We supply handling modules to builders of machine tools and polishing cells, who bolt them into their own machines. They ask for a compact six-axis industrial robot arm for assembly, machine tending and polishing.

1. Payload 7 kg at the tool face. Reach 710 mm from the base axis to the wrist centre.
2. Speeds: at least 240°/s at the first three joints, 400°/s at the fourth and fifth, and 600°/s at the tool. The base must turn at least ±150°.
3. Mass 36 kg, so that two people can lift it.
4. With the arm upright, no more than 280 mm wide, to fit between machine columns.
5. It stands on four M10 bolts on a 160 mm square. Tools mount to ISO 9409-1-31.5-4-M5.
6. Our cabinet stays outside the arm. It gives 200 V three-phase for 2,300 W of motors in all, and its cable ends in a size 16B rectangular plug.
7. Ten signals, 24 V at 2 A and two 4 mm air lines must reach the forearm, with nothing hanging outside.
8. With the power off, it holds its pose. It must know its position after a year in store.
9. Indoors at 5 to 40 °C, in polishing dust and coolant mist. IP54 is wanted.
10. If a fault drives one of the first three joints to the end of its travel at full speed and load, only small, cheap pieces may need renewal or inspection.
11. Volume 400 a year. Works cost at most USD 7,500 without the cabinet.

The maker is a mid-sized machinery firm with machining, sheet-metal work, welding, painting, printing and assembly. Its suppliers offer mouldings, forgings, all common kinds of casting, extrusions, gears, springs, rubber goods, electronics and standard drive parts.

---

**What 7 kg asks of each joint**

The payload weighs 7 × 9.81 = 69 N. I split the reach into 48 mm from the base axis to J2, 335 mm to J3, and √(324² + 44²) = 327 mm to the wrist centre, which makes 710 mm. The tool face lies 94 mm further on. With the arm stretched out level, the payload is 335 + √(418² + 44²) = 755 mm from J2 and asks 52 N m. The links roughly double that: I estimate 113 N m at J2, 45 at J3, and 7 each at J4 and J5.

**Motors beside the joints**

A motor in line with its reducer is simplest, but J2 rules it out. Even with the 750 W motor's flange against the reducer, its end stands 51.5 + 122 = 173.5 mm from the middle. With 122 mm on the other side, the arm is 295.5 mm wide, and 280 is allowed. So J1 to J5 have the motor beside the axis and a 1:1 toothed belt. The widest place is then 244 mm, over the upper arm's covers. J6 is driven directly.

The belts also free the middle of J1 and J4 for cables. They cost pulleys, extra bearings and tensioning, which slotted motor plates provide.

**A yoke, a fork and a way through**

A one-sided shoulder has fewer pieces, but its reducer takes all the tilt and must be hollow to pass the harness. I hold the upper arm in a two-sided yoke. A closed cup reducer sits on the right, and an idle bearing on a hollow stub with a 49 mm bore sits on the left. J3 follows the same scheme with a 39 mm bore. J5 has a 20 mm bore and a flat hat reducer, whose open middle a hub closes.

J1, J4 and J6 have no second bearing, so they get full-length reducers with large crossed-roller bearings. The estimated tilt is 330 N m against 580 allowed at J1, and 100 against 124 at J4.

**Ratios and motors**

Strain-wave reducers are short, and each brings its own output bearing. After drag, and at 70 % efficiency:

- J2: (2.39 − 0.22) × 100 × 0.7 = 152 N m, against 113 needed. At 80:1 it would be 122, which leaves little in hand.
- J3: (1.27 − 0.08) × 80 × 0.7 = 67 N m, rated at 60 to suit the reducer, against 45.
- J4 and J5: 19.6 and 24 N m, both rated at 19, against 7.
- J1 carries no gravity load on a level floor, and has 117 N m lasting and 202 at peak for acceleration.

J6 must reach 600°/s. At 80:1 its motor would turn at 600 × 80 / 6 = 8,000 rpm, beyond its 6,500. At 51:1 it gives 720°/s at 6,120 rpm. The other joints run at 330, 270, 270, 450 and 450°/s. J3's motor could give 370, but its drive holds it to 270 to spare its end stops. The motors add up to 2 × 750 + 400 + 2 × 150 + 100 = 2,300 W, and each has a spring-applied brake.

**Links that are also housings**

The links enclose motors, belts and leads. Milling the upper arm from solid needs a block of at least 208 × 448 × 132 mm, or 33 kg, and a cutter can't reach all of its inside. Die casting needs cores that pull straight out, and twelve different castings need twelve dies. At an assumed USD 30,000 each, that is USD 900 an arm in the first year, 12 % of the cost aim.

So links and shaped covers are sand castings in A356, heat treated, with walls of mostly 4.5 mm on the links. Sand cores form the closed rooms. Flat faces have 1° of draft from the parting, and machined faces carry 2 mm of stock. Flat openings get laser-cut 5052 plates, which need no pattern.

**Screws that would crush aluminium**

Eight M8 screws at 29 kN each hold the arm to J2's reducer. A 13 mm head over a 9 mm hole presses on 69 mm², or 420 MPa, and the casting yields at 165. A laser-cut S355 ring, 66 mm outside and 36 inside, spreads the load over 1,894 mm²: 8 × 29,000 / 1,894 = 122 MPa. J3 has a similar ring.

**Turned pieces**

Bearing carriers and hubs are turned from 6061, with the seats that must be concentric cut in one chucking where possible. Input shafts are 42CrMo4, hardened where lip seals run and ground at the journals. The stubs are C45. The tool flange is stainless steel, because it stays bare. Volumes are too low for special tooling on any of these.

**Fourteen leads through a 21 mm hole**

The harness crosses J1 to J5 on their axes, so it only twists. Acetal tubes line J1 and J4. At J1, five power leads of 4 mm, five encoder leads of 3.5, a 4 mm user cable, two 4 mm hoses and a 2.5 mm earth core fill (80 + 61 + 16 + 32 + 6) / 21² = 44 % of the bore. Rubber-lined clips hold the bundle in every link up to the wrist. The user socket and air ports sit on top of the forearm.

Backup for the encoders takes 0.3 mA. One 1.65 Ah cell lasts 229 days, so there are two, giving 458. Diodes let one be changed while the other holds the position.

**Running into the end of travel**

- J1 brings an estimated 143 J. A soft steel finger, screwed on from outside, bends at about 10 kN through 13 mm, which takes 130 J. Elastic give must take the rest.
- J2 brings 75 J and lands on polyurethane buffers in the yoke.
- J3 would bring 44 J at 370°/s, and downward above about 0.88 × 370 = 326°/s the forearm's cover would also strike the upper arm. Held to 270°/s, it brings 44 × (270 / 370)² = 23 J. At each limit two steel pins bend at about 4.8 kN each through 1.5 mm and take 14 J; elastic give takes the other 9. This stop has the least margin.

**Keeping dust and coolant out**

Each joint has a lip seal between its links. On their idle sides J2, J3 and J5 rely on sealed bearings, with felt rings outside them at J2 and J3. There the open 5 mm zeroing holes lie inside the felt and lead past the bearings into the housings. They need plugs, which the model doesn't have yet. Stiff cast covers clamp 1 mm NBR down to 0.8. The flat plates could bow on rubber, so they squeeze 1.5 mm closed-cell foam down to 1 mm, set by steel distance rings.

**Assembly and service**

Each belt-driven input is built on the bench as a cartridge with shaft, bearings, seal and pulley. The order is base and shoulder, upper arm, elbow with forearm, wrist, then tool end. The harness is then drawn in, before the lids and covers go on, and its plugs pass every bore. The rear plate draws back 120 mm with everything connected. Pins and notches set each joint's zero.

**Check against the brief**

1. Payload and reach: reach met at 710 mm. Lasting torque covers 7 kg at every joint by calculation, with the payload's centre on the tool axis at the tool face; the bearing loads are to be tested. The torque sums leave out the motors' heating under closed covers, which must be worked out for 40 °C.
2. Speeds and turn: met by calculation, lowest 270, 450 and 720°/s in the three groups; the base turns ±170°.
3. Mass: missed. I estimate 39.3 kg without the harness. Motors and reducers alone are 16.6 kg. Before release the cast links and covers must lose 3.3 kg and the harness's weight, to be worked out wall by wall, which may cost stiffness. If they can't, the buyer must say whether two people may lift what remains.
4. Width: met, 244 mm.
5. Mountings: met, with 11 mm holes on 160 mm and the ISO tool face.
6. Supply: met, 2,300 W at 200 V and a 16B connector.
7. Forearm services: met, all inside, with twelve cores for ten signals and 24 V to a socket rated 2 A, and two 4 mm hoses.
8. Power off: brakes on all six joints, holding to be tested. Position after a year: met by calculation with fresh cells, 458 days before self-discharge.
9. IP54, and running at 5 to 40 °C: to be tested, with the zeroing holes plugged.
10. End of travel: J1 and J2 to be tested. J2's rear buffers stop the arm with 14 kN × 102 mm = 1,430 N m; what this puts on J3's reducer and J4's bearing has to be worked out first, and may call for softer buffers. Missed at J3: J4's bearing sees about 485 of its static 490 N m, so it needs inspection afterwards. Before release J3 must get pins that give at a lower force, yet stop the forearm before its cover strikes the upper arm. Their size has to be worked out and tested at both limits under full load, with the motor still driving into them. Holding J3 to 270°/s makes fast moves take longer. The model doesn't yet have the lighter links and covers, J3's weaker pins or the zeroing holes' plugs.
11. Cost: not costed; this must be done for 400 a year before release. Sand castings, laser-cut plates and catalogue motors and belts serve it. The reducers of J1 to J4 need small changes by their supplier, which add to it.

J4 to J6 have no hard stops and rely on software limits. An overrun could tear the harness at J4, or drive the tool housing into the forearm at J5, so how a fault is stopped there is still to be settled. Some heavy spots in the base, shoulder and elbow castings may hold small pores, so the first castings should be sectioned or X-rayed.

design.py (build123d, millimetres) builds the pieces and their assembly, and ends with product, the parts list, where each made piece names the folder of its shop programs. Its other words: bodies: what moves as one, the first standing still; joins: how the copies of a body hold; joints: a tree, each at 0 in the pose drawn; couples: gears, screws, belts and cables; cables: drawn only; order: each copy with the way it comes from, and how far; show: about six seconds of the product at work; stands: false if it is held, hung or bolted down; mounted: what a wall, door or bench holds; carries: the load of its use; yearly: how many are made in a year; spec: the ratings, loads, sizes and flows of such a product; drives: what moves each axis; tools: tool points with their payload. Part 1 of 4:

FILE: design.py
"""A six-axis industrial robot arm for 7 kg, with 710 mm of reach."""

import math
from functools import cache
from types import SimpleNamespace as Sizes

from build123d import *


# ---------------------------------------------------------------- axes
J2_X, J2_Z = 48, 385  # shoulder axis, ahead of J1 and above the floor
ARM = 335  # J2 to J3
RISE = 44  # J3 up to the J4 line
FORE = 324  # J3 along to the wrist centre
HAND = 94  # wrist centre to the flange face
J3_Z = J2_Z + ARM
J4_Z = J3_Z + RISE
J5_X = J2_X + FORE
RANGES = {"J1": (-170, 170), "J2": (-80, 135), "J3": (-70, 190), "J4": (-190, 190), "J5": (-120, 120), "J6": (-360, 360)}

# ---------------------------------------------------------------- shop practice
DRAFT, POCKET_DRAFT = 1, 2  # castings part on the middle plane, and their flat faces fall away from it
STOCK = 2  # on cast faces that are machined
WALL = 4.5  # of the links
COVER_WALL = 4
LEAD = 0.5  # lead-in chamfer of bores and spigots
RING_LEAD = (1.5, 30)  # lead-in of a bore that an O-ring enters: length, degrees
SLIP, BOND, SLIDE = 0.03, 0.03, 0.015  # play of a spigot; gap for retaining compound; play of a bearing ring that slides in its seat
TIGHT, IDLE_TIGHT = 0.01, 0.02  # interference of a bearing ring (k5, M7), and of one that turns under the load (N7)
END_PLAY = 0.2  # behind a bearing ring that finds its own place
ROOM, CAST_ROOM = 1.5, 2.5  # from a located part to a milled wall, and to one that stays as cast
CORD_GROOVE, CORD_SQUEEZE, BEARING_CORD = {1: 1.3, 1.5: 2}, 0.25, 1  # O-rings: groove width by cord; the cord round a sliding bearing ring
GASKET, SEAM = 1, 0.8  # rubber under a cast cover: as cut, and as squeezed by the screws' torque
FOAM, FOAM_SEAM = 1.5, 1  # closed-cell foam under a flat plate: as cut, and as squeezed down to its distance rings
DISTANCE_RING = {3: (3.2, 5), 4: (4.3, 6)}  # bore and outside
SHEET = 2  # flat covers
# ISO metric screws: pitch, tap drill, clearance hole, ISO 4762 head, key
METRIC = {2.5: (0.45, 2.05, 2.9, 4.5, 2), 3: (0.5, 2.5, 3.4, 5.5, 2.5), 4: (0.7, 3.3, 4.5, 7, 3), 5: (0.8, 4.2, 5.5, 8.5, 4),
          6: (1, 5, 6.6, 10, 5), 8: (1.25, 6.8, 9, 13, 6)}
PITCH, TAP_DRILL, CLEARANCE, HEAD, KEY = ({d: row[k] for d, row in METRIC.items()} for k in range(5))
DRILL_POINT = 140


def polar(r, angle, centre=(0, 0)):
    return centre[0] + r * math.cos(math.radians(angle)), centre[1] + r * math.sin(math.radians(angle))


def circle_of(count, pcd, centre=(0, 0), start=None):
    """Evenly spaced points; the first lies half a step round unless start says otherwise."""
    return [polar(pcd / 2, (180 / count if start is None else start) + 360 * k / count, centre) for k in range(count)]


def corners(width, height, centre=(0, 0)):
    return [(centre[0] + a * width / 2, centre[1] + b * height / 2) for a, b in ((-1, -1), (1, -1), (1, 1), (-1, 1))]


def both_ways(points):
    """Points, and their mirror images in the first axis."""
    return [*points, *((a, -b) for a, b in points if b)]


# ---------------------------------------------------------------- drives
# Ball bearings: bore, outside, width
B6803, B6805, B6806, B6809, B6811 = (17, 26, 5), (25, 37, 7), (30, 42, 7), (45, 58, 7), (55, 72, 9)
# Servo motors with brake and absolute encoder, on standard 80, 60 and 40 flanges
MOTOR_750 = Sizes(name="750 W", frame=80, length=122, flange=7, pilot=70, pcd=90, bolt=5, shaft=19, reach=35, key=6, plate=5, grams=2750, torque=2.39, rear_sockets=False)
MOTOR_400 = Sizes(name="400 W", frame=60, length=118, flange=7, pilot=50, pcd=70, bolt=5, shaft=14, reach=30, key=5, plate=5, grams=1550, torque=1.27, rear_sockets=True)
MOTOR_100 = Sizes(name="100 W", frame=40, length=95, flange=5, pilot=30, pcd=46, bolt=4, shaft=8, reach=25, key=3, plate=4, grams=620, torque=0.32, rear_sockets=False)
MOTOR_150 = Sizes(**{**vars(MOTOR_100), "name": "150 W", "length": 107, "grams": 770, "torque": 0.48})
MOTOR_PILOT, BRAKE_LENGTH, ENCODER_LENGTH = 2.5, 24, 30
# A pod on the side of the encoder cap holds two sockets, one for power and brake and one for the encoder. They face the flange,
# but at J3 the rear, where they look straight at the window in the left cheek.
POD = Sizes(width=23, proud=10, length=14, pitch=11, play=2)
PLUG = Sizes(width=9.7, height=8.3, length=8, nose=(8.4, 6.6), depth=6, grip=0.04)  # six poles in two rows, at 3 mm pitch
# HTD belts and pulleys; drop is from the pitch line to the pulley's tips
HTD_15 = Sizes(pitch=5, teeth=30, belt=15, width=19, drop=0.57, groove=3.1, depth=2.2, back=1.7, set_screw=5)
HTD_10 = Sizes(pitch=5, teeth=24, belt=10, width=14, drop=0.57, groove=3.1, depth=2.2, back=1.7, set_screw=4)
HTD_6 = Sizes(pitch=3, teeth=30, belt=6, width=9, drop=0.38, groove=1.8, depth=1.3, back=1.2, set_screw=3)
HTD_6_LARGE = Sizes(**{**vars(HTD_6), "teeth": 40})
# Parallel keys of the input pulleys, DIN 6885; sunk is the depth in the shaft
KEY_32, KEY_25, KEY_17 = (Sizes(width=b, height=h, length=l, sunk=t) for b, h, l, t in ((5, 3, 14, 1.9), (5, 5, 10, 3), (3, 3, 6, 1.8)))
# Input stages. Levels are measured from the reducer's input face toward the pulley; web is the casting between reducer and carrier.
# A hollow shaft has a tail beyond its inner bearing, for a second lip seal. Port is a pair of grease ports in the carrier: thread, circle, first angle.
STAGE_32 = Sizes(name="32", shaft="32", size=32, web=10, pilot=3.5, spigot=84, flange=110, plate=5, boss=None, top=15, room=53, port=(4, 69, 120),
                 bolt=5, bolts=10, pcd=100, screw=25, cord=1.5,
                 cam=80, cam_z=(-16, -5), hub_z=(-11, -6), collar=50, shoulder=33, cam_bolt=4, cam_pcd=41, cam_screw=10, bore=24, tail=4.5,
                 bearing=B6806, outer_z=2, inner_z=-19, seal=(30, 37, 4), htd=HTD_15, pulley_z=20.5, key=KEY_32, flat=0.5, set_screw=6)
STAGE_32L = Sizes(**{**vars(STAGE_32), "shaft": "32 long", "cam_z": (-24, -5), "hub_z": (-23, -18), "inner_z": -32, "pulley_z": 16})
STAGE_25 = Sizes(name="25", shaft="25", size=25, web=0, pilot=4, spigot=66, flange=84, plate=8, boss=40, top=11, room=39, port=(4, 52, 0),
                 bolt=4, bolts=10, pcd=76, screw=40, cord=1,
                 cam=62, cam_z=(-14, -5), hub_z=(-10, -6), collar=36, shoulder=19.5, cam_bolt=3, cam_pcd=28, cam_screw=8, bore=0, tail=0,
                 bearing=B6803, outer_z=0, inner_z=-18, seal=(17, 25, 4), htd=HTD_10, pulley_z=12, key=KEY_25, flat=0.5, set_screw=8)
STAGE_17 = Sizes(name="17", shaft="17", size=17, web=7, pilot=3, spigot=44, flange=62, plate=2.5, boss=28.5, top=11, room=39, port=(3, 35, 90),
                 bolt=3, bolts=12, pcd=54, screw=16, cord=1,
                 cam=41, cam_z=(-10, -3.5), hub_z=(-7.5, -4.5), collar=32, shoulder=19.5, cam_bolt=2.5, cam_pcd=25.5, cam_screw=6, bore=0, tail=0,
                 bearing=B6803, outer_z=2, inner_z=-11, seal=(17, 23, 3), htd=HTD_6, pulley_z=11.5, key=KEY_17, flat=0.3, set_screw=4)
# J4's shaft is the wave generator's own, and its grease goes in through the hub
STAGE_17H = Sizes(**{**vars(STAGE_17), "name": "17 hollow", "pilot": 3.5, "boss": 42, "top": 13, "port": None, "cam_z": (-11, -4.5), "shoulder": 28, "cam_bolt": None,
                     "bore": 19, "tail": 4.5, "bearing": B6805, "outer_z": 1, "inner_z": -26.5, "seal": (25, 32, 4), "htd": HTD_6_LARGE, "pulley_z": 13.5})
PLUG_SCREW, CAM_THREAD = 6, 7  # length of the screws that close the grease ports; most that a wave generator's screws need of their collar
STAGE_14 = Sizes(size=14, web=0, spigot=None, bolt=3, bolts=8, pcd=44, cam=34, cam_z=(-7, -1), hub=14, seal=(MOTOR_100.shaft, 16, 4))
# Strain-wave reducers with crossed-roller bearings. A hat type is open in the middle and has its flexspline on the outer rim; a cup type has it on
# the inner flange. Thread is the depth of the tapped holes in the circular spline's ring; 0 for through holes. Recess is in a hat's output face: diameter, depth.
# J1 has no second bearing. With 7 kg and every joint within its peak the arm tilts it by 330 N m; this full-length unit allows 580.
GEAR_J1 = Sizes(stage=STAGE_32L, kind="full-length hat", ratio=80, hat=True, length=42, ring=110, ring_length=35, output=142, rim=24, recess=(108, 4), thread=12,
                bolt=5, bolts=12, pcd=132, screw=35, dowel=4, seal=(142, 154, 6), grams=2940)
GEAR_J2 = Sizes(stage=STAGE_32, kind="flat cup", ratio=100, hat=False, length=43, ring=112, ring_length=40, output=78, thread=12,
                bolt=8, bolts=8, pcd=52, screw=25, dowel=4, seal=(112, 119, 4), grams=2030)
GEAR_J3 = Sizes(stage=STAGE_25, kind="flat cup", ratio=80, hat=False, length=37, ring=85, ring_length=25, output=60, thread=0,
                bolt=6, bolts=8, pcd=40, screw=25, dowel=3, seal=(60, 66, 4), grams=960)
# Nor has J4. Starting J1 and J3 together with 7 kg tilts it by 100 N m; this full-length unit allows 124.
GEAR_J4 = Sizes(stage=STAGE_17H, kind="full-length hollow-shaft hat", ratio=80, hat=True, length=26.5, ring=60, ring_length=23, output=80, rim=17, recess=(58, 1), thread=8.5,
                bolt=3, bolts=12, pcd=74, screw=22, dowel=3, seal=(80, 88, 4), grams=630)
GEAR_J5 = Sizes(stage=STAGE_17, kind="flat hat", ratio=80, hat=True, length=18.5, ring=60, ring_length=15.5, output=80, rim=10, recess=(58, 1), thread=8.5,
                bolt=3, bolts=8, pcd=74, screw=16, dowel=3, seal=(60, 82, 4), grams=420)
# At J6 the rim stands still and the circular spline carries the flange, which makes it 51:1
GEAR_J6 = Sizes(stage=STAGE_14, kind="full-length hat", ratio=50, hat=True, length=23.5, ring=50, ring_length=20, output=70, rim=16.5, recess=(48, 1), thread=8,
                bolt=3, bolts=8, pcd=64, screw=22, dowel=3, seal=(62, 70, 4), grams=410)
DOWEL_LENGTH, DOWEL_OUT = 8, 3.5
# A hub closes the open middle of a hat reducer, and holds the inner input bearing; at J1 and J4 also a lip seal and the cable tube.
# Its spigot is bonded into the driven link, up to the level where its collar begins. At J1 a pilot on the hub centres hub and shoulder in the
# reducer's own recess; it is turned with the bearing seat, and the cam stands 0.019 off centre at most, of the 0.02 that it may.
HUB_J1 = Sizes(gear=GEAR_J1, spigot=64, pilot=3.3, collar=72, seat=-GEAR_J1.length, tube=58, pcd=50)
HUB_J4 = Sizes(gear=GEAR_J4, spigot=54, pilot=0, collar=58, seat=-GEAR_J4.length - 2.5, tube=50, pcd=44)
HUB_J5 = Sizes(gear=GEAR_J5, spigot=28, pilot=0, collar=34, seat=-GEAR_J5.length, tube=None, length=4.5)
TUBE_FLANGE, TUBE_WALL, TUBE_RECESS = 3, 1, 2
# Steel rings spread the output screws' preload (29 and 16 kN each) to at most 125 MPa on the castings, which yield at 165; wall is the casting under them
CLAMP_J2, CLAMP_J3 = Sizes(outside=66, inside=36, thick=4, wall=9), Sizes(outside=52, inside=27, thick=3, wall=11)
# Hollow stubs that carry the idle bearings and pass the cables; length is from the cheek's outer face
STUB_J2 = Sizes(bearing=B6811, pilot=58, web=10, length=21, flange=77, plate=4, bore=49, bolt=4, bolts=6, pcd=68, screw=12)
STUB_J3 = Sizes(bearing=B6809, pilot=60, web=8.5, length=17, flange=82, plate=4, bore=39, bolt=6, bolts=4, pcd=71, screw=12)
STUB_J5 = Sizes(bearing=B6805, pilot=28, web=6.5, length=15, flange=46, plate=2.5, bore=20, bolt=3, bolts=4, pcd=37, screw=8)
FELT = {"J2": (111, 122, 3.5), "J3": (93, 101, 2.5)}  # dust rings outside the idle bearings, squeezed by 0.5: bore, outside, thickness
# Mastering: at zero, a pin drops through reamed holes at J1, J2 and J3, and a blade into a pair of notches at J4, J5 and J6
ZERO_PIN, ZERO_AT, NOTCH = 5, {"J1": polar(104, 180), "J2": polar(47, 75), "J3": polar(STUB_J3.pcd / 2, 0)}, (4, 1.5)
BELTS = {"J1": 305, "J2": 405, "J3": 485, "J4": 267, "J5": 321}  # pitch lengths


def span(joint, htd):
    """Between the centres of a belt's two equal pulleys."""
    return (BELTS[joint] - htd.teeth * htd.pitch) / 2


# ---------------------------------------------------------------- harness holders
# Each link has a rubber-lined P-clip that is drawn tight on the leads, and an earth screw of its own beside it.
# At is the screw; turn is the heading, on the face, of the clip's band or the terminal's barrel.
CLIP_BAND, CLIP_WIDTH, CLIP_TAB, HOLD_BOLT, HOLD_DEPTH, EARTH_REACH = 1.5, 10, 4.5, 4, 11, 16
CLIPS = {"base": Sizes(link="base", face=("-Z", 126), at=(14, -63), turn=90, bore=16),
         "shoulder": Sizes(link="shoulder", face=("+Y", 72), at=(62, 292), turn=180, bore=16),
         "arm": Sizes(link="arm", face=("+Y", 79), at=(6, 208), turn=180, bore=15),
         "elbow": Sizes(link="elbow", face=("-X", -51), at=(38.5, 25), turn=180, bore=14),
         "forearm": Sizes(link="forearm", face=("+Y", -7.5), at=(120, -12), turn=90, bore=12),
         "cheek": Sizes(link="forearm", face=("+Y", 53), at=(241, -5), turn=303, bore=7),
         "wrist": Sizes(link="wrist", face=("+Z", 21), at=(-32, 32), turn=270, bore=7)}
EARTHS = {link: Sizes(link=link, face=face or CLIPS[link].face, at=at, turn=turn) for link, face, at, turn in (
    ("base", None, (-8, -64), 180), ("shoulder", None, (62, 310), 90), ("arm", None, (6, 226), 90), ("elbow", None, (38.5, 42), 90),
    ("forearm", None, (134, -13), 0), ("wrist", ("+Z", 31), (-46, 32), 270))}
AIR_THREAD, AIR_LENGTH = 8, 16  # bulkhead fittings for two 4 mm hoses

# ---------------------------------------------------------------- base
FOOT, FOOT_R, FOOT_UNDER, FOOT_TOP, FOOT_PAD = 200, 15, 8, 17, 34
FLOOR_BOLTS, FLOOR_HOLE, FLOOR_SEAT = corners(160, 160), 11, (22, FOOT_TOP - 1)  # spot faces for M10 washers: diameter, level
FLOOR_DOWELS = both_ways([(72, 93)])  # 6 H7
COLUMN_R, COLUMN_TOP, COLUMN_WALL = 96, 207, 5
BOX_BACK, BOX_HALF, BOX_TOP = -167, 66, 187
RIM = 8  # thickness of the flanges round the base's openings
J1_OUT = 213  # level of the J1 reducer's output face
J1_IN = J1_OUT - GEAR_J1.length
# The J1 stop is a tapered steel finger, screwed from outside into a slot in the column's left side, where its state can be seen; a lug under the
# shoulder meets its tip, over degrees past the software limit. A blow at full reach and speed with 7 kg (143 J) bends it at 10 kN through 13 mm,
# with 120 MPa on the slot's sides. Unscrewed, it drops clear of the shoulder's disc and comes out.
J1_STOP = Sizes(r=87, thick=12, width=18, tip=11, foot=120, root=174, neck=198, top=220, play=0.3, swing=14, drop=13, corner=6.5, bolt=6, screw=20, over=1)
J1_STOP_SEAT, J1_STOP_SCREWS = J1_STOP.r - J1_STOP.thick / 2, [(0, 133), (0, 157)]
J1_MOTOR = (-span("J1", HTD_15), 0)
J1_PLATE_Z = 136  # underside of the motor's posts
J1_POSTS = both_ways([(-124, 30), (-42, 50)])
J1_SHAFT_ROOM = 16.5  # radius of the recess in the deck for the end of the motor's shaft
FEED_RIB = (14, 7, 3)  # under the box's roof; it feeds the rear posts as the casting freezes, and its branch takes the mastering hole: width, depth, radius
BOTTOM_R, BOTTOM_HALF, BOTTOM_BACK = 83, 54, -142  # the opening underneath
BOTTOM_SCREWS = both_ways([(-147.5, 0), (-147.5, 57), (-98, 58.5), polar(88, 120), polar(88, 72), polar(88, 24)])
REAR_WINDOW = (106, 147, (0, 97.5))
REAR_SCREWS = [*corners(117, 155, REAR_WINDOW[2]), (0, 17), (0, 178)]
REAR_PLATE = (131, 174, 6)
HATCH_PLATE = 3
HATCH_AT, HATCH, HATCH_Y, HATCH_WINDOW = (6, 62), (56, 66), -96.5, (39, 44)
HATCH_SCREWS = corners(47, 55, HATCH_AT)
CONNECTOR_AT, CONNECTOR_SCREWS, CONNECTOR_HOLE = (-34, 85), (32, 103), (35, 86)  # size 16B bulkhead housing
BOARD_AT, BOARD, BOARD_SCREWS, BOARD_SPACER = (22, 100), (50, 84, 1.6), (42, 76), 8
EARTH_AT = [(22, 44), (22, 32)]  # for the earth from the connector, and for the one that goes on through the arm
REAR_AIR = [(-42, 160), (-26, 160)]
CELL, CELL_PITCH, HOLDER = (14.5, 33.5), 18, (37, 36, 1.5)  # 2/3 AA lithium cells and their holder

# ---------------------------------------------------------------- shoulder
J2_AT = (J2_X, J2_Z)
DISC_R, DISC_UNDER, DISC_TOP = 114, 209, 229.5
YOKE_R, YOKE_FRONT, YOKE_BACK = 64, 79, -79
YOKE_UPRIGHT = (250, 264)  # its front and its back stand upright below these heights
YOKE_HALF, YOKE_WALL, SLOT_HALF = 79, 6, 52.5
SLOT_FLOOR = [(-95, 327), (14, 327), (115, 254)]
# At J2's limits the arm's own back and front land on polyurethane buffers in the slot's floor, beside the reducer's crossed-roller bearing. Along is
# from J2 up the arm; over is degrees past the software limit. With 7 kg at full reach and speed J2 brings 75 J, which buffers and arm (20 kN m/rad) take:
# behind at 14 kN on a lever of 102 through 3 mm, in front at 18 kN on 57 through 5.5 mm. The crossed roller bears 25 kN; the idle bearing gets
# 2.5 kN at most, and bears 8.5.
J2_BUFFERS = {"rear": Sizes(limit=0, over=-1, along=96, y=(-36, -10), d=25, height=10), "front": Sizes(limit=1, over=2, along=70, y=(-30,), d=32, height=14)}
BUFFER_STUD, BUFFER_FLOOR, BUFFER_BULGE, STRIKE_WALL = (6, 8), 10, 5, 12
J2_IN = -51.5  # the J2 reducer's input face
J2_MOTOR = polar(span("J2", HTD_15), 237, J2_AT)
J2_POSTS = [(28, 248), (28, 300), (-28, 328)]
J2_WINDOW, J2_PLATE_AHEAD = (85, 86), 18  # round the motor, wherever its belt sets it, and how much further its plate reaches
DISC_BOLTS, DISC_BOLT_Y = [(-47, 219), (47, 219)], 108  # accessory holes, closed by white bolts
# Shoulder cover, level by level: out from the middle, barrel radius, front, back
YOKE_COVER = [(YOKE_HALF + SEAM, YOKE_R, YOKE_FRONT, YOKE_BACK), (91, 63.6, 64, -68), (101, 63, 49, -54), (107.5, 61.4, 38, -41), (111, 57, 30, -28)]
YOKE_COVER_FOOT = 230.3
YOKE_HIGH_SCREWS, YOKE_HIGH_SEAT = [polar(60, 6, J2_AT), polar(60, 116, J2_AT)], 95
YOKE_LOW_SCREWS, YOKE_LOW_SEAT = [(78, 313), (69, 239), (-69, 239), (-45, 364)], 84

# ---------------------------------------------------------------- upper arm, from J2
J3_AT = (0, ARM)
BARREL_R, NECK_HALF, ARM_HALF, FORK_HALF = 62, 49.5, 104, 57
CHEEK_R, BELLY_R, BELLY_Z = 51, 50, 153
ARM_FRONT_R, ARM_BACK_R, NECK_BACK_R, FLARE_R = 480, 1000, 400, 11
FORK_FLOOR, FORK_R = 191, 45
ARM_WEB, J3_SEAT = 65, 5.5  # outer face of the cheeks' webs; depth of the J3 reducer's seat
J3_OUT = -53  # the J3 reducer's output face
J3_IN = J3_OUT - GEAR_J3.length
INSERT = 6  # outer thread of the steel inserts that take its ring screws
J3_HEADING = 263.6  # from J3 to its motor
J3_MOTOR = polar(span("J3", HTD_10), J3_HEADING, J3_AT)
J3_PLATE_Y, J3_WINDOW = -86, (63, 65)
J3_ACCESS = (34, 32, 34.5)  # the window over its plugs: radius, and width and drop of its lower part
J3_POSTS = [(J3_MOTOR[0] + a, J3_MOTOR[1] + b) for a, b in corners(71, 30, (0, 9))]
# The scoop in the fork clears the forearm, however it is rolled, so many degrees beyond J3's two limits. Its room: along the forearm, radius
SWING_OVER, FORE_ROOM = (2.5, 4), [(75.5, 66), (88, 75), (100, 76.5), (168, 76.5), (183, 81.5), (240, 81.5), (290, 79)]
ARM_COVER = [(ARM_HALF + SEAM, 0), (110.5, 0.7), (115.5, 3), (119.5, 7.5), (122, 13.5)]  # out from the middle, drawn in by
ARM_COVER_SEAT = 110
PULLEY_ROOM = 3  # from shafts and pulleys to the milled pockets in their covers

# ---------------------------------------------------------------- elbow, from J3
J4_AT = (0, RISE)
ELBOW_HALF, ELBOW_TOP, ELBOW_UNDER, ELBOW_BACK, ELBOW_FRONT = 55, 92, -58, -56, 47
ELBOW_R, NOSE_R, NOSE_END = 22, 46.5, 69.5
J4_IN, J4_SEAT = 54, 4  # the J4 reducer's input face, and the depth of the seat that centres its ring
J4_MOTOR = (0, RISE - span("J4", HTD_6_LARGE))
J4_PLATE_X = 20.5
J4_POSTS = [(26, J4_MOTOR[1] + 2), *((side * 26, J4_MOTOR[1] - 16) for side in (-1, 1))]  # clear of the pod, and of the way to the J3 output screws
LID, LID_AT, LID_WINDOW = (104, 51), (0, -30.5), (64, 44)  # the belt lid on the elbow's front
LID_SCREWS = corners(88, 38, LID_AT)
# Elbow cap, level by level: back from J3, half width, top, underside
CAP = [(ELBOW_BACK - SEAM, ELBOW_HALF, ELBOW_TOP, ELBOW_UNDER), (-70, 53.5, 84, -57.4), (-82, 49.5, 68, -56.6), (-91, 42, 45, -55), (-95, 34, 22, -50)]
CAP_SCREWS, CAP_SEAT = [(-47, 60), (47, 60), (-51, -44), (51, -44)], -67
ELBOW_SCREWS, ELBOW_BOSS = [(-40, 0), (19, 0)], 96  # accessory holes on top
LUG = Sizes(r=63.5, angle=21, d=18, end=63)  # the round lug on each side of the nose
# At J3's limits both lugs run into channels in the cheeks and meet steel pins, over degrees past the software limit. With 7 kg at full reach and speed
# J3 brings 23 J. The two pins give at 4.8 kN each and bend through 1.5 mm, which holds the blow to 610 N m: 4.3 kN on the idle bearing, which bears 5.6,
# and a tilt of 485 N m on J4's, whose static limit is 490. Downward, above 326 degrees a second, the forearm's cover would also land in the scoop.
# Bent pins are driven out through the fork.
J3_STOP = Sizes(d=10, seat=11, root=80, bend=4, pocket=6.5, over=0.5, grip=0.03)

# ---------------------------------------------------------------- forearm, from the J4 line above J3
J5_AT = (FORE, 0)
J4_OUT = J4_IN + GEAR_J4.length
FORE_BACK, FORE_HALF, ROOT_R, ROOT_X, ROOT_WALL = 77, 53, 46, NOSE_END + 1, 11.5
FORE_HEIGHTS = (41.5, 46, 44.5)  # half depth at the back, at the crown and round the wrist
FORE_CROWN, GAP_BACK, GAP_HALF = 152, 244, 47
J5_IN = -46  # the J5 reducer's input face
J5_MOTOR = (FORE - span("J5", HTD_6), 0)
J5_PLATE_Y, J5_RECESS, J5_WINDOW, J5_POSTS = -41.5, (46, 64), (45, 43), corners(32, 50, J5_MOTOR)
FORE_COVER = [(FORE_HALF + SEAM, 0, 0), (59, 1.6, 1.6), (64, 6, 5.5), (68.5, 14.5, 11), (72, 25, 18)]  # out from the middle, drawn in by, and at the back
FORE_COVER_WALL, FORE_COVER_SEAT = 3.5, 58
FORE_SCREWS = both_ways([(85, 0), (88, 35.5), (174, 40), (243, 39.5), (302, 39), (FORE + 38.5, 0)])
FORE_BOLTS, FORE_BOLT_Y = corners(40, 60, (209, 0)), 68  # accessory holes, closed by white bolts
PORT_AT, PORT = (272, 0), (25, 19)  # on the right, the belt's tension is gauged through it
SOCKET_X, SOCKET_Z, SOCKET_SCREWS = 140, 47, 20
FORE_AIR = both_ways([(163, 7.5)])

# ---------------------------------------------------------------- wrist and tool end, from J5
WRIST_R, WRIST_HALF, THROAT_R, WRIST_FACE = 44, 45, 38.5, 46.5
TAIL_BACK, TAIL_TOP, TAIL_UNDER = -62, 41, -30  # round the J6 motor's end, between the cheeks
WRIST_LID, WRIST_LID_AT, WRIST_WINDOW = (46, 71), (-39, 9), (28, 59)  # over the J6 motor's plugs
WRIST_LID_SCREWS = corners(37, 52, WRIST_LID_AT)
J5_OUT = J5_IN + GEAR_J5.length
ADAPTER_PILOT = (72, 1.5)
ADAPTER_BACK = WRIST_FACE - ADAPTER_PILOT[1]
ADAPTER_RELIEF = 0.3  # the adapter's shoulder stands clear of the wrist, so that it seats on its pilot's face alone
J6_WINDOW, J6_WINDOW_END = (43, 43), 28  # round the J6 motor
ADAPTER_SCREWS, ADAPTER_SEAT = [polar(30.5, a) for a in (54, 126, 234, 306)], 49.5
J6_IN = 54  # the seat of the J6 reducer's rim
J6_OUT = J6_IN + GEAR_J6.length
HOUSING_D, HOUSING_BACK, HOUSING_SEAM, HOUSING_END, HOUSING_SEAT = 90, 57, 63, 80, 74
HOUSING_SCREWS = circle_of(12, 81)
CLOCK_PIN, ADAPTER_DOWEL, HOUSING_DOWEL = 3, [(0, -30.5)], [(0, -40.5)]  # they clock the housing's mastering notch to the wrist
FLANGE_D, FLANGE_BACK, FLANGE_FACE = 72, HOUSING_END + 0.5, 86
TOOL_BOSS, TOOL_RECESS, TOOL_PCD = 40, (20, 6), 31.5  # ISO 9409-1-31.5-4-M5


# ================================================================ sketching
def outline(circles):
    """The face inside circles (a, b, r) and their common tangents, anticlockwise. A negative r is hollow, 0 a sharp corner."""
    if len(circles) == 1:
        return Face(Wire.make_circle(circles[0][2], Plane((*circles[0][:2], 0))))
    pairs, headings, edges = list(zip(circles, circles[1:] + circles[:1])), [], []
    for (a0, b0, r0), (a1, b1, r1) in pairs:
        lean = (r0 - r1) / math.hypot(a1 - a0, b1 - b0)
        headings.append(math.atan2(b1 - b0, a1 - a0) + math.asin(math.copysign(1, lean) if abs(lean) > 1 - 1e-9 else lean))
    on = lambda c, t: Vector(c[0] + c[2] * math.sin(t), c[1] - c[2] * math.cos(t))
    for k, (this, following) in enumerate(pairs):
        t0, t1 = headings[k - 1], headings[k]
        if this[2]:
            turn = (t1 - t0) % math.tau if this[2] > 0 else -((t0 - t1) % math.tau)
            edges.append(Edge.make_three_point_arc(on(this, t0), on(this, t0 + turn / 2), on(this, t1)))
        if (on(this, t1) - on(following, t1)).length > 1e-4:
            edges.append(Edge.make_line(on(this, t1), on(following, t1)))
    return Face(Wire(edges))


def touching(first, second, r):
    """The arc of radius r that runs on from one circle of an outline to the next."""
    (a0, b0, r0), (a1, b1, r1) = first, second
    apart, near, far = math.hypot(a1 - a0, b1 - b0), abs(r - r0), abs(r - r1)
    swing = math.degrees(math.acos((apart**2 + near**2 - far**2) / (2 * apart * near)))
    return *polar(near, math.degrees(math.atan2(b1 - b0, a1 - a0)) + math.copysign(swing, r), first), r


def inset(circles, by):
    return [(a, b, r - by) for a, b, r in circles]


def oblong(width, height, centre=(0, 0), r=5):
    return [(*p, r) for p in corners(width - 2 * r, height - 2 * r, centre)]


def between(a0, a1, b0, b1, r=5):
    return oblong(a1 - a0, b1 - b0, ((a0 + a1) / 2, (b0 + b1) / 2), r)


def rise(depth, angle=DRAFT):
    return abs(depth) * math.tan(math.radians(angle))


def level(axis, at):
    """The sketch plane square to an axis. Its coordinates are (y, z), (x, z) or (x, y)."""
    return {"X": Plane.YZ.offset(at), "Y": Plane.XZ.offset(-at), "Z": Plane.XY.offset(at)}[axis]


def draw(circles, axis, start, end, lean=0, mode=Mode.ADD):
    """Extrudes an outline along an axis; it draws in by lean degrees on the way."""
    if lean:
        return loft([level(axis, start) * outline(circles), level(axis, end) * outline(inset(circles, rise(end - start, lean)))], ruled=True, mode=mode)
    return extrude(level(axis, start) * outline(circles), end - start, dir=[float(axis == k) for k in "XYZ"], mode=mode)


def drafted(circles, half):
    """Extrudes an outline to both sides of the parting. It has its size at the two ends."""
    for side in (-1, 1):
        draw(inset(circles, -rise(half)), "Y", 0, side * half, DRAFT)


def posts(points, r, axis, start, end, mode=Mode.ADD):
    """Drafted bosses that have the radius r at their end."""
    cone = Solid.make_cone(r + rise(end - start, POCKET_DRAFT), r, abs(end - start))
    add([seat(("+-"[end < start] + axis, start), p).location * cone for p in points], mode=mode)


def core(circles, axis, start, end, r=3):
    """A cored room with filleted corners."""
    with BuildPart() as room:
        draw(circles, axis, start, end)
        ends = room.faces().filter_by(GeomType.PLANE).sort_by(getattr(Axis, axis))
        fillet(ends[0].edges() + ends[-1].edges(), r)
    return room.part


def spun(points):
    """A half section (r, z), revolved about z."""
    return Solid.revolve(Face(Wire.make_polygon([(r, 0, z) for r, z in points])), 360, Axis.Z)


def stepped(start, steps, sign=1, edge=0.4):
    """The (r, z) line of diameters (d, end) that follow one another from start, with chamfered corners; sign -1 for a bore."""
    points, radii = [], [-sign * math.inf, *(d / 2 for d, _ in steps), -sign * math.inf]
    for k, (d, end) in enumerate(steps):
        r = d / 2
        low, high = (min(edge, sign * (r - other) / 2, (end - start) / 3) if r else 0 for other in (radii[k], radii[k + 2]))
        points += [(r - sign * low, start), (r, start + low)] if low > 0 else [(r, start)]
        points += [(r, end - high), (r - sign * high, end)] if high > 0 else [(r, end)]
        start = end
    return points


# ================================================================ machined features
# A face is (the way it looks, its level), such as ("-Y", -79). Each feature is cut, and entered in the list of operations.
OPERATIONS = []


def seat(face, point=(0, 0), lift=0):
    """The plane at a point of a face, with its z pointing out of the metal."""
    (sign, axis), at = face
    normal = Vector(*(float(axis == k) for k in "XYZ")) * (1 if sign == "+" else -1)
    return Plane(level(axis, at).from_local_coords(point), (0, 1, 0) if axis == "X" else (1, 0, 0), normal).offset(lift)


def facing(axis, side, at):
    """The face of a right or left side, at that distance from the middle."""
    return "-+"[side > 0] + axis, side * at


def machine(kind, what, face, points, tool, **sizes):
    OPERATIONS.append(Sizes(kind=kind, what=what, face=face, points=list(points), **sizes))
    add([seat(face, p).location * tool for p in points], mode=Mode.SUBTRACT)


def drill_point(d):
    return d / 2 / math.tan(math.radians(DRILL_POINT / 2))


def drill(what, face, points, d, depth):
    machine("drill", what, face, points, spun([(0, 0), (d / 2, 0), (d / 2, -depth), (0, -depth - drill_point(d))]), d=d, depth=depth)


def tapped_hole(d, depth):
    """Threaded to depth, and drilled two pitches deeper."""
    r, deep = TAP_DRILL[d] / 2, depth + 2 * PITCH[d]
    return spun([(0, 0), (d / 2, 0), (d / 2, -depth), (r, -depth), (r, -deep), (0, -deep - drill_point(2 * r))])


def tap(what, face, points, d, depth):
    machine("tap", what, face, points, tapped_hole(d, depth), d=d, depth=depth, drilled=depth + 2 * PITCH[d])


def slant_tap(what, planes, d, depth):
    """Tapped holes that are drilled in a jig; each plane's z points out of the metal."""
    OPERATIONS.append(Sizes(kind="jig", what=what, planes=planes, d=d, depth=depth))
    add([plane.location * tapped_hole(d, depth) for plane in planes], mode=Mode.SUBTRACT)


def ream(what, face, points, d, depth, lead=0.3):
    """H7 holes for dowels, with a lead-in."""
    r, deep = (round(d - 0.2, 1) if d <= 13 else d - 0.25) / 2, depth + 1
    section = [(0, 0), *([(d / 2 + lead, 0)] if lead else []), (d / 2, -lead), (d / 2, -depth), (r, -depth), (r, -deep), (0, -deep - drill_point(2 * r))]
    machine("ream", what, face, points, spun(section), d=d, depth=depth, drilled=deep, pilot=2 * r, sink=d + 2 * lead if lead else 0)


def spot_face(what, face, points, d, height):
    """Flat seats for screw heads, sunk through whatever stands up to height above the face."""
    machine("spot face", what, face, points, Solid.make_cylinder(d / 2, height), d=d, height=height)


def bore(what, face, points, d, depth, cored=0, fit=False, over=0, lead=LEAD):
    """Round recesses from a face down, clearing stock up to over above it. A fit is held to H7 and has a lead-in."""
    lead = lead if fit else 0
    mouth = [(d / 2 + lead, over), *([(d / 2 + lead, 0)] if over else []), (d / 2, -lead)] if lead else [(d / 2, over)]
    machine("bore", what, face, points, spun([(0, over), *mouth, (d / 2, -depth), (0, -depth)]), d=d, depth=depth, cored=cored, fit=fit, over=over, lead=lead)


def ring_lead(what, face, point, d, far):
    """The long lead-in of a bore that an O-ring enters; face looks toward the cutter's spindle, and far is for the bore's other end."""
    length, flare = RING_LEAD[0], rise(*RING_LEAD)
    machine("ring lead", what, face, [point], spun([(0, 0), (d / 2 + flare, 0), (d / 2, length if far else -length), (0, length if far else -length)]), d=d, far=far)


def island(what, face, point, d, depth):
    """A round boss that is left standing, from a face down."""
    machine("island", what, face, [point], spun([(d / 2, 0), (d / 2, -depth), (d / 2 + 2 * STOCK, -depth), (d / 2 + 2 * STOCK, 0)]), d=d, depth=depth)


def back_face(what, face, point, d, through, height=STOCK + 1):
    """A seat on the far side of a wall, cut through its bore; face looks toward the cutter's spindle."""
    machine("back face", what, face, [point], Solid.make_cylinder(d / 2, height, Plane.XY.offset(-height)), d=d, through=through, height=height)


def mill_flat(what, face, width, height, centre=(0, 0), depth=0, over=STOCK + 0.5, r=0):
    """An oblong milled down to depth under a face. Without a corner radius it runs out past the piece."""
    shape = oblong(width, height, r=r) if 2 * r < min(width, height) else [(side * (width / 2 - r), side * (height / 2 - r), r) for side in (-1, 1)]
    tool = Solid.extrude(Plane.XY.offset(-depth) * outline(shape), (0, 0, depth + over))
    machine("flat", what, face, [centre], tool, width=width, height=height, depth=depth, over=over, r=r)


def hold_posts(link, start):
    """Cast posts under a link's harness clip and earth screw."""
    for hold in (CLIPS[link], EARTHS[link]):
        (_, axis), at = hold.face
        posts([hold.at], 5.5, axis, start, at + math.copysign(STOCK, at - start))


def hold_seats(link):
    """Their bare seats and tapped holes."""
    for what, hold in (("clip", CLIPS[link]), ("earth", EARTHS[link])):
        spot_face(f"{what} seat", hold.face, [hold.at], 12, STOCK + 0.5)
        tap(f"{what} screw", hold.face, [hold.at], HOLD_BOLT, 7.5)


def notch(face, point, length, across=False):
    """One of a pair of mastering notches."""
    width, depth = NOTCH
    mill_flat("mastering notch", face, *(length, width)[::-1 if across else 1], point, depth, over=1, r=width / 2)


def seal_seat(gear, face, point, cored):
    bore("seal seat", face, [point], *gear.seal[1:], cored=cored, fit=True)


def turn(outside, inside, grooves=(), bore_grooves=()):
    """A turned body about z. Its lines run from the low end to the high one; grooves are (root diameter, start, width)."""
    OPERATIONS.append(Sizes(kind="turn", outside=outside, inside=inside, grooves=grooves, bore_grooves=bore_grooves))
    add(spun([*outside, *reversed(inside)]))
    for cuts, way in ((grooves, 1), (bore_grooves, -1)):
        for root, start, width in cuts:
            mouth = root / 2 + 3 * way
            add(spun([(root / 2, start), (mouth, start), (mouth, start + width), (root / 2, start + width)]), mode=Mode.SUBTRACT)


def dowel_at(gear):
    return [polar(gear.pcd / 2, 0)]


def output_holes(gear, face, depth, dowel_depth=DOWEL_OUT + 1):
    """Where a reducer's output is screwed and dowelled to its link."""
    points = circle_of(gear.bolts, gear.pcd)
    if gear.hat:
        tap("output screws", face, points, gear.bolt, depth)
    else:
        drill("output screws", face, points, CLEARANCE[gear.bolt], depth)
    ream("output dowel", face, dowel_at(gear), gear.dowel + 0.02, dowel_depth)


def stub_seat(stub, face, centre, thick):
    """The pilot bore and tapped holes of an idle stub."""
    bore("stub pilot", face, [centre], stub.pilot, thick + 1, cored=stub.pilot - 2 * STOCK, fit=True)
    tap("stub screws", face, circle_of(stub.bolts, stub.pcd, centre), stub.bolt, thick + 2 * PITCH[stub.bolt])


def idle_seat(stub, face, thick):
    """The seat of an idle bearing, with its shoulder."""
    _, outside, width = stub.bearing
    bore("bearing shoulder", face, [(0, 0)], outside - 5, thick + 1, cored=outside - 5 - 2 * STOCK)
    bore("idle bearing seat", face, [(0, 0)], outside - IDLE_TIGHT, width, cored=outside - 5, fit=True)


def carrier_seat(stage, face, centre, enters_far=False):
    """The bore and screw holes in the web between a reducer and its carrier. The far side is back-faced; the carrier enters on that side or on the near one."""
    far = (face[0], face[1] + stage.web * (-1 if face[0][0] == "+" else 1))
    bore("carrier pilot", face, [centre], stage.spigot, stage.web + STOCK + 1, cored=stage.spigot - 2 * STOCK, fit=True, lead=LEAD if enters_far else 0)
    drill("ring screws", face, circle_of(stage.bolts, stage.pcd, centre), CLEARANCE[stage.bolt], stage.web + STOCK + 0.5)
    back_face("far seat", far, centre, stage.flange + 6, stage.spigot)
    ring_lead("O-ring's lead-in", far if enters_far else face, centre, stage.spigot, enters_far)


def cored_window(size, centre, r):
    """What is cast of a window that is then milled."""
    return inset(oblong(*size, centre, r), STOCK)


def pod_way(motor, centre, heading):
    """The notch in a motor's window through which its pod goes in."""
    size = (2 * (POD.proud + POD.play), POD.width + 2 * POD.play)
    return oblong(*size[::-1 if heading % 180 else 1], polar(motor.frame / 2, heading, centre), 3)


# ================================================================ base
def roof(half, top, under, r):
    """A section across the parting whose top falls away to both sides."""
    return [(-half, under, 0), (half, under, 0), (half - r, top - r, r), (0, top + rise(half, 1.2 * DRAFT), 0), (r - half, top - r, r)]


def keyhole(r, half, back, corner=5, blend=8):
    """The plan of column and rear box."""
    x = -math.sqrt((r + blend) ** 2 - (half + blend) ** 2)
    return [(back + corner, corner - half, corner), (x, -half - blend, -blend), (0, 0, r), (x, half + blend, -blend), (back + corner, half - corner, corner)]


def feed_rib(at, ceiling):
    """The section of a rib that hangs from a ceiling, and blends into it."""
    width, depth, r = FEED_RIB
    right = [(width / 2 - r, ceiling - depth + r, r), (width / 2 + r, ceiling - r, -r), (width, ceiling, 0), (width, ceiling + 1, 0)]
    return [(at + side * a, z, radius) for side in (1, -1) for a, z, radius in right[::side]]


@cache
def base_skin():
    under, half = FOOT_UNDER - STOCK, FOOT / 2
    with BuildPart() as foot:
        sides = oblong(FOOT, FOOT, r=FOOT_R)
        ridge = half + rise(half - FOOT_R, 1.2 * DRAFT)
        draw([*sides[:2], (ridge, 0, 0), *sides[2:], (-ridge, 0, 0)], "Z", -STOCK, FOOT_TOP + 5)
        draw(roof(half + 1, FOOT_TOP, -STOCK, 0), "X", -FOOT, FOOT, mode=Mode.INTERSECT)
        clear = 2 * (half - FOOT_PAD - STOCK)
        for size in ((clear, 2 * FOOT), (2 * FOOT, clear)):
            draw(oblong(*size, r=0), "Z", -STOCK, under, mode=Mode.SUBTRACT)
    with BuildPart() as box:
        draw(keyhole(COLUMN_R - 0.4, BOX_HALF, BOX_BACK - STOCK, 0, 14), "Z", under, BOX_TOP + 5)
        draw(roof(COLUMN_R, BOX_TOP - 0.6, under, 0), "X", BOX_BACK - STOCK, -40, mode=Mode.INTERSECT)
    with BuildPart() as skin:
        draw([(0, 0, COLUMN_R)], "Z", under, COLUMN_TOP + STOCK)
        add([foot.part, box.part])
        add(spun([(90, FOOT_TOP - 2), (COLUMN_R + 3.5, FOOT_TOP - 2), (COLUMN_R + 3.5, FOOT_TOP - 0.5), (COLUMN_R + 1, FOOT_TOP + 2.5), (COLUMN_R - 0.5, FOOT_TOP + 7), (90, FOOT_TOP + 7)]))
        draw(inset(oblong(*HATCH, HATCH_AT, 3), -1), "Y", -85, HATCH_Y - STOCK, POCKET_DRAFT)
    return skin.part

@cache
def base_blank():
    # The deck that carries the arm is 14 thick and blends into the column; 330 N m of overturning gives it under 40 MPa
    deck, inner, ceiling, stop = J1_IN - STAGE_32.web - STOCK, COLUMN_R - COLUMN_WALL, BOX_TOP - COLUMN_WALL, J1_STOP
    shaft_end = J1_PLATE_Z - MOTOR_750.plate + MOTOR_750.reach
    with BuildPart() as attic:  # the rear box, above the level of the deck
        add(core(between(BOX_BACK + RIM + 1, -80, COLUMN_WALL + 1 - BOX_HALF, BOX_HALF - COLUMN_WALL - 1), "Z", deck - 20, ceiling))
        draw([(0, 0, COLUMN_R)], "Z", deck, BOX_TOP, mode=Mode.SUBTRACT)
        draw([(*J1_MOTOR, J1_SHAFT_ROOM + COLUMN_WALL)], "Z", deck, BOX_TOP, mode=Mode.SUBTRACT)
        draw(feed_rib(J1_POSTS[0][0], ceiling), "Y", -BOX_HALF, BOX_HALF, mode=Mode.SUBTRACT)
        draw(feed_rib(0, ceiling), "X", J1_POSTS[0][0], J1_MOTOR[0], mode=Mode.SUBTRACT)
    with BuildPart() as blank:
        add(base_skin())
        add(core(keyhole(inner, BOX_HALF - COLUMN_WALL, BOX_BACK + RIM, blend=14 + COLUMN_WALL), "Z", FOOT_UNDER + RIM, deck, 4), mode=Mode.SUBTRACT)
        add(attic.part, mode=Mode.SUBTRACT)
        add(core([(*J1_MOTOR, J1_SHAFT_ROOM)], "Z", deck - 5, shaft_end + CAST_ROOM, 2), mode=Mode.SUBTRACT)
        add(core([(0, 0, inner)], "Z", J1_IN + STOCK, COLUMN_TOP - RIM - 1, 4), mode=Mode.SUBTRACT)
        draw([(0, 0, GEAR_J1.output / 2 + 3)], "Z", J1_IN + 5, COLUMN_TOP + STOCK, mode=Mode.SUBTRACT)
        draw(keyhole(BOTTOM_R, BOTTOM_HALF, BOTTOM_BACK), "Z", FOOT_UNDER - STOCK, FOOT_UNDER + RIM + 1, mode=Mode.SUBTRACT)
        draw(oblong(*REAR_WINDOW, 8), "X", BOX_BACK - STOCK, BOX_BACK + RIM + 2, mode=Mode.SUBTRACT)
        draw([(0, 0, STAGE_32.spigot / 2 - STOCK)], "Z", deck - 1, J1_IN + STOCK + 1, mode=Mode.SUBTRACT)
        side, back = stop.tip / 2 + stop.swing + COLUMN_WALL + 1, J1_STOP_SEAT - 7
        box = [(5 - side, back + 5, 5), (side - 5, back + 5, 5), (side, inner - 2, 0), (0, inner + 3, 0), (-side, inner - 2, 0)]
        draw(box, "Z", deck + 1, COLUMN_TOP - 1)  # behind the room that the stop bends in
        draw(between(1 - stop.width, stop.width - 1, J1_STOP_SEAT - 14, inner + 1.5, 6), "Z", stop.foot - stop.drop - COLUMN_WALL, deck + 2)
        posts(J1_POSTS[::2], 5.5, "Z", ceiling + 1, J1_PLATE_Z - STOCK)
        posts(J1_POSTS[1::2], 5.5, "Z", deck + 1, J1_PLATE_Z - STOCK)
        hold_posts("base", deck + 1)
        draw(oblong(HATCH[0], HATCH[1] - 2, HATCH_AT), "Y", HATCH_Y, HATCH_Y + 12)
        draw(oblong(*HATCH_WINDOW, HATCH_AT, 4), "Y", HATCH_Y - STOCK, HATCH_Y + 14, mode=Mode.SUBTRACT)
    return blank.part


def make_base():
    pads, under, top, rear, left, stop = ("-Z", 0), ("-Z", FOOT_UNDER), ("+Z", COLUMN_TOP), ("-X", BOX_BACK), ("+Y", COLUMN_R), J1_STOP
    with BuildPart() as base:
        add(base_blank())
        mill_flat("foot pads", pads, FOOT + 12, FOOT + 12)
        clear = FOOT - 2 * FOOT_PAD
        mill_flat("cover seat", under, 310, clear + 1, (-35, 0), over=FOOT_UNDER)
        mill_flat("relief", under, clear + 1, FOOT + 30, over=FOOT_UNDER)
        drill("floor bolts", pads, FLOOR_BOLTS, FLOOR_HOLE, FOOT_TOP + 2)
        ream("floor dowels", pads, FLOOR_DOWELS, 6, 9)
        tap("cover screws", under, BOTTOM_SCREWS, 4, 9.5)
        spot_face("motor posts", ("-Z", J1_PLATE_Z), J1_POSTS, 12, STOCK + 0.5)
        tap("motor plate screws", ("-Z", J1_PLATE_Z), J1_POSTS, 5, 13)
        hold_seats("base")
        bore("top rim", top, [(0, 0)], 2 * COLUMN_R + 4, 0, cored=GEAR_J1.output, over=STOCK + 0.5)
        seal_seat(GEAR_J1, top, (0, 0), GEAR_J1.output + 6)
        spot_face("floor bolt seats", ("+Z", FLOOR_SEAT[1]), FLOOR_BOLTS, FLOOR_SEAT[0], 3)
        bore("reducer seat", ("+Z", J1_IN), [(0, 0)], STAGE_32.flange + 6, 0, cored=STAGE_32.spigot - 2 * STOCK, over=STOCK + 0.5)
        carrier_seat(STAGE_32, ("+Z", J1_IN), (0, 0), enters_far=True)
        for what, width, low, high in (("stop's slot", stop.width + stop.play, stop.foot - stop.drop, stop.neck), ("stop's room", stop.tip + 2 * stop.swing, stop.root, stop.top)):
            mill_flat(what, left, width, high - low, (0, (low + high) / 2), COLUMN_R - J1_STOP_SEAT, over=0.5, r=stop.corner)
        tap("stop screws", ("+Y", J1_STOP_SEAT), J1_STOP_SCREWS, stop.bolt, 9.5)
        spot_face("mastering seat", ("+Z", BOX_TOP - 0.5), [ZERO_AT["J1"]], 8, STOCK + 1)
        ream("mastering hole", ("+Z", BOX_TOP - 0.5), [ZERO_AT["J1"]], ZERO_PIN, 7)
        mill_flat("rear face", rear, 2 * BOX_HALF + 10, BOX_TOP + 10, REAR_WINDOW[2])
        tap("rear plate screws", rear, REAR_SCREWS, 4, 13)
        mill_flat("hatch seat", ("-Y", HATCH_Y), HATCH[0] + 24, HATCH[1] + 8, HATCH_AT)
        tap("hatch screws", ("-Y", HATCH_Y), HATCH_SCREWS, 3, 7)
    return base.part


# ================================================================ shoulder
def yoke_outline(r, front, back, foot, corner=3):
    """The side view of the yoke: a barrel about J2, a hollow front and a round back."""
    (front_z, back_z), ahead, behind = YOKE_UPRIGHT, front - J2_X, J2_X - back
    front_r = (ahead**2 + (J2_Z - front_z) ** 2 - r**2) / (2 * (r - ahead))
    back_r = (behind**2 + (J2_Z - back_z) ** 2 - r**2) / (2 * (behind - r))
    return [(back + corner, foot + corner, corner), (front - corner, foot + corner, corner), (front + front_r, front_z, -front_r),
            (*J2_AT, r), (back + back_r, back_z, back_r)]


def yoke_room(foot):
    return yoke_outline(STAGE_32.flange / 2 + 1.5, YOKE_FRONT - YOKE_WALL, YOKE_BACK + YOKE_WALL, foot, 5)


def over_slot(drop=0):
    """All that lies above the slot's floor, or above a line so far under it."""
    (x0, z0), (x1, z1), (x2, z2) = SLOT_FLOOR
    return [(x0, z0 - drop, 0), (x1 - 3, z1 - drop - 10, -10), (x2, z2 - drop * 1.2, 0), (x2 + 10, J2_Z + 80, 0), (x0, J2_Z + 80, 0)]


@cache
def shoulder_skin():
    half, floor = YOKE_HALF + STOCK, -J2_IN + STAGE_32.web
    with BuildPart() as disc:
        draw([(0, 0, DISC_R)], "Z", DISC_UNDER - STOCK, DISC_TOP + 5)
        draw(roof(DISC_R + 1, DISC_TOP + 0.5, DISC_UNDER - STOCK, 0), "X", -DISC_R - 1, DISC_R + 1, mode=Mode.INTERSECT)
    with BuildPart() as blend:
        z = DISC_TOP + 16
        drafted([(-96, 222, 3), (97, 222, 3), (YOKE_FRONT + 15.5, z, -16), (70, z + 5, 3), (-69, z + 5, 3), (YOKE_BACK - 15.5, z, -16)], 74)
        draw([(0, 0, DISC_R - 2)], "Z", DISC_UNDER, z + 20, mode=Mode.INTERSECT)
    with BuildPart() as cheek:
        draw(inset(yoke_room(DISC_TOP + YOKE_WALL), -0.1), "Y", half + 1, floor - 3, POCKET_DRAFT)
        fillet(cheek.faces().sort_by(Axis.Y)[0].edges(), 3)
        posts(YOKE_LOW_SCREWS, 5.5, "Y", floor - 4, half + 2, Mode.SUBTRACT)
        posts([J2_AT], YOKE_R - 5, "Y", floor - 4, floor + STOCK, Mode.SUBTRACT)
    with BuildPart() as skin:
        drafted(yoke_outline(YOKE_R, YOKE_FRONT, YOKE_BACK, DISC_TOP - 10), half)
        add([disc.part, blend.part])
        add([cheek.part, mirror(cheek.part, Plane.XZ, mode=Mode.PRIVATE)], mode=Mode.SUBTRACT)
        posts(J2_POSTS, 6, "Y", 4 - floor, -floor - STOCK)
        hold_posts("shoulder", floor - 4)
        for side in (-1, 1):
            posts(DISC_BOLTS, 8.5, "Y", side * 92, side * (DISC_BOLT_Y + STOCK))
    return skin.part


def strike(buffer, y=0):
    """Where a buffer meets the arm's hollow back or front, seen from J2 at zero, and the heading out of the metal there."""
    a, b, r = (NECK_BACK, ARM_FRONT)[buffer.limit]
    r = -r - rise(ARM_HALF + STOCK - abs(y))
    across = math.copysign(math.sqrt(r**2 - (b - buffer.along) ** 2), a)
    return (a - across, buffer.along), math.degrees(math.atan2(b - buffer.along, across))


def buffer_seats(buffer):
    """The planes that buffers stand on in the slot's floor, square to the arm as it arrives."""
    swung, seats = Pos(J2_X, 0, J2_Z) * Rot(0, RANGES["J2"][buffer.limit] + buffer.over, 0), []
    for y in buffer.y:
        point, heading = strike(buffer, y)
        (x, z), (a, b) = polar(buffer.height, heading, point), polar(-1, heading)
        seats.append(Plane(swung * Plane((x, y, z), (0, 1, 0), (a, 0, b)).location))
    return seats


@cache
def shoulder_blank():
    web, rear, front = -J2_IN + STAGE_32.web + STOCK, *J2_BUFFERS.values()
    well = front.d / 2 + BUFFER_BULGE
    with BuildPart() as belly:
        add(core(yoke_room(DISC_TOP), "Y", -SLOT_HALF, SLOT_HALF))
        draw(over_slot(WALL), "Y", -YOKE_HALF, YOKE_HALF, mode=Mode.SUBTRACT)
        add(core([(0, 0, 56)], "Z", J1_OUT + 8, DISC_TOP + 6, 5))
        draw([(0, 0, HUB_J1.spigot / 2 - STOCK)], "Z", DISC_UNDER - STOCK, DISC_TOP)
        draw(cored_window(J2_WINDOW, J2_MOTOR, 9), "Y", -web - 1, -SLOT_HALF + 4)
        draw(pod_way(MOTOR_750, J2_MOTOR, 0), "Y", -web - 1, -SLOT_HALF + 4)
        draw([(-53, 246, 12), (58, 242, 8), (58, 270, 8), (6, 314, 8), (-53, 310, 12)], "Y", SLOT_HALF - 4, web + 1)
        draw(between(YOKE_BACK, -52, SLOT_FLOOR[0][1] - BUFFER_FLOOR, J2_Z, 3), "Y", rear.y[0] - 9, rear.y[-1] + 9, mode=Mode.SUBTRACT)  # under the rear buffers
        for plane in buffer_seats(front):  # round the front buffer's well, and on to the front wall
            with BuildSketch(plane.offset(-BUFFER_FLOOR)) as boss:
                add(outline([(0, 0, well + WALL), (0, -well, well + WALL)]))
            extrude(boss.sketch, 2 * BUFFER_FLOOR, mode=Mode.SUBTRACT)
    with BuildPart() as gutter:  # lightens the disc; the J1 stop runs in it
        add(core([(0, 0, DISC_R - 7)], "Z", DISC_UNDER - 10, DISC_TOP - 6.5))
        draw([(0, 0, GEAR_J1.output / 2 + 4.5)], "Z", DISC_UNDER - 10, DISC_TOP, mode=Mode.SUBTRACT)
        spread = 180 - RANGES["J1"][1] - J1_STOP.over
        lug = [(rise(y, spread) - J1_STOP.tip / 2 / math.cos(math.radians(spread)), y, 0) for y in (-DISC_R, -60)]
        draw([(*ZERO_AT["J1"], 6)], "Z", DISC_UNDER - 10, DISC_TOP, mode=Mode.SUBTRACT)
        draw([*lug, *((-x, y, 0) for x, y, _ in lug[::-1])], "Z", DISC_UNDER - 10, DISC_TOP, mode=Mode.SUBTRACT)
        for x, _ in DISC_BOLTS:
            for side in (-1, 1):
                draw(oblong(16, 34, (x, side * 104), 7), "Z", DISC_UNDER - 10, DISC_TOP, mode=Mode.SUBTRACT)
    with BuildPart() as blank:
        add(shoulder_skin())
        draw(over_slot(), "Y", -SLOT_HALF, SLOT_HALF, mode=Mode.SUBTRACT)
        draw([(*J2_AT, GEAR_J2.ring / 2)], "Y", -SLOT_HALF - 1, J2_IN + STOCK)
        add([belly.part, gutter.part, *(Solid.make_cylinder(well, front.height, plane) for plane in buffer_seats(front))], mode=Mode.SUBTRACT)
        add([Solid.make_cylinder(rear.d / 2, WALL, plane.offset(-WALL)) for plane in buffer_seats(rear)])
        draw([(0, 0, GEAR_J1.output / 2 - STOCK)], "Z", DISC_UNDER - STOCK, J1_OUT - STOCK, mode=Mode.SUBTRACT)
        draw([(*J2_AT, STAGE_32.spigot / 2 - STOCK)], "Y", -web - 1, 0, mode=Mode.SUBTRACT)
        draw([(*J2_AT, STUB_J2.pilot / 2 - STOCK)], "Y", 0, web + 1, mode=Mode.SUBTRACT)
    return blank.part


def make_shoulder():
    under, web = ("-Z", DISC_UNDER), -J2_IN + STAGE_32.web
    with BuildPart() as shoulder:
        add(shoulder_blank())
        bore("underside", under, [(0, 0)], 2 * DISC_R + 4, 0, cored=GEAR_J1.output - 8, over=STOCK + 0.5)
        bore("J1 output seat", under, [(0, 0)], GEAR_J1.output + 1, J1_OUT - DISC_UNDER, cored=HUB_J1.spigot - 2 * STOCK)
        bore("hub seat", ("-Z", J1_OUT), [(0, 0)], HUB_J1.spigot, 9, cored=HUB_J1.spigot - 2 * STOCK, fit=True)
        output_holes(GEAR_J1, ("-Z", J1_OUT), 12.5)
        ream("mastering hole", under, [ZERO_AT["J1"]], ZERO_PIN, DISC_TOP - DISC_UNDER + 4)
        for side in (-1, 1):
            seam = facing("Y", side, YOKE_HALF)
            mill_flat("cover seat and ledge", seam, 230, 230, (10, DISC_TOP + 115), over=DISC_R - YOKE_HALF + 1)
            tap("cover screws", seam, YOKE_HIGH_SCREWS + YOKE_LOW_SCREWS, 4, 10.5)
            spot_face("accessory bosses", facing("Y", side, DISC_BOLT_Y), DISC_BOLTS, 20, STOCK + 1)
            tap("accessory holes", facing("Y", side, DISC_BOLT_Y), DISC_BOLTS, 8, 14)
            bore("web seat", facing("Y", side, web), [J2_AT], STAGE_32.flange + 2 * ROOM, 0, cored=50 if side > 0 else 76, over=YOKE_HALF - web + 0.5)
        carrier_seat(STAGE_32, ("-Y", -web), J2_AT)
        spot_face("motor posts", ("-Y", -web), J2_POSTS, 16, STOCK + 1)
        mill_flat("room for the motor plate", ("-Y", -web), J2_WINDOW[0] + J2_PLATE_AHEAD, J2_WINDOW[1], polar(J2_PLATE_AHEAD / 2, 0, J2_MOTOR), over=YOKE_HALF - web + 0.5, r=9)
        mill_flat("motor window", ("-Y", -web), *J2_WINDOW, J2_MOTOR, web - SLOT_HALF + 4, over=0, r=9)
        tap("motor plate screws", ("-Y", -web), J2_POSTS, 5, 10.6)
        stub_seat(STUB_J2, ("+Y", web), J2_AT, web - SLOT_HALF)
        ream("mastering hole", ("+Y", web), [(J2_X + ZERO_AT["J2"][0], J2_Z + ZERO_AT["J2"][1])], ZERO_PIN, web - SLOT_HALF + 1)
        hold_seats("shoulder")
        for buffer in J2_BUFFERS.values():
            slant_tap("buffer studs", buffer_seats(buffer), BUFFER_STUD[0], BUFFER_FLOOR + 4)
    return shoulder.part


def shell(levels, wall, axis, shape, screws, boss):
    """A cast cover, lofted through its levels and hollowed by a second loft, with stock on its rim and bosses for its screws. Gives it solid, and hollow."""
    out = math.copysign(1, levels[-1][0] - levels[0][0])
    rim = levels[0][0] - out * STOCK
    with BuildPart() as room:
        sections = []
        for k, row in enumerate(levels):
            slope = math.radians((0, 10, 30, 55, 72)[k])
            at = row[0] - out * (wall if k == len(levels) - 1 else wall * math.sin(slope)) if k else rim - out
            sections.append(level(axis, at) * outline(shape(row, wall * math.cos(slope) - (0 if k else 0.2))))
        loft(sections)
        posts(screws, boss, axis, levels[-1][0], rim - 2 * out, Mode.SUBTRACT)
    with BuildPart() as cover:
        skin = loft([level(axis, row[0] if k else rim) * outline(shape(row, 0 if k else -0.1)) for k, row in enumerate(levels)])
        add(room.part, mode=Mode.SUBTRACT)
    return skin, cover.part


def on_side(side, shapes):
    """Shapes drawn for the left, as they are or mirrored to the right."""
    return [shape if side > 0 else mirror(shape, Plane.XZ, mode=Mode.PRIVATE) for shape in shapes]
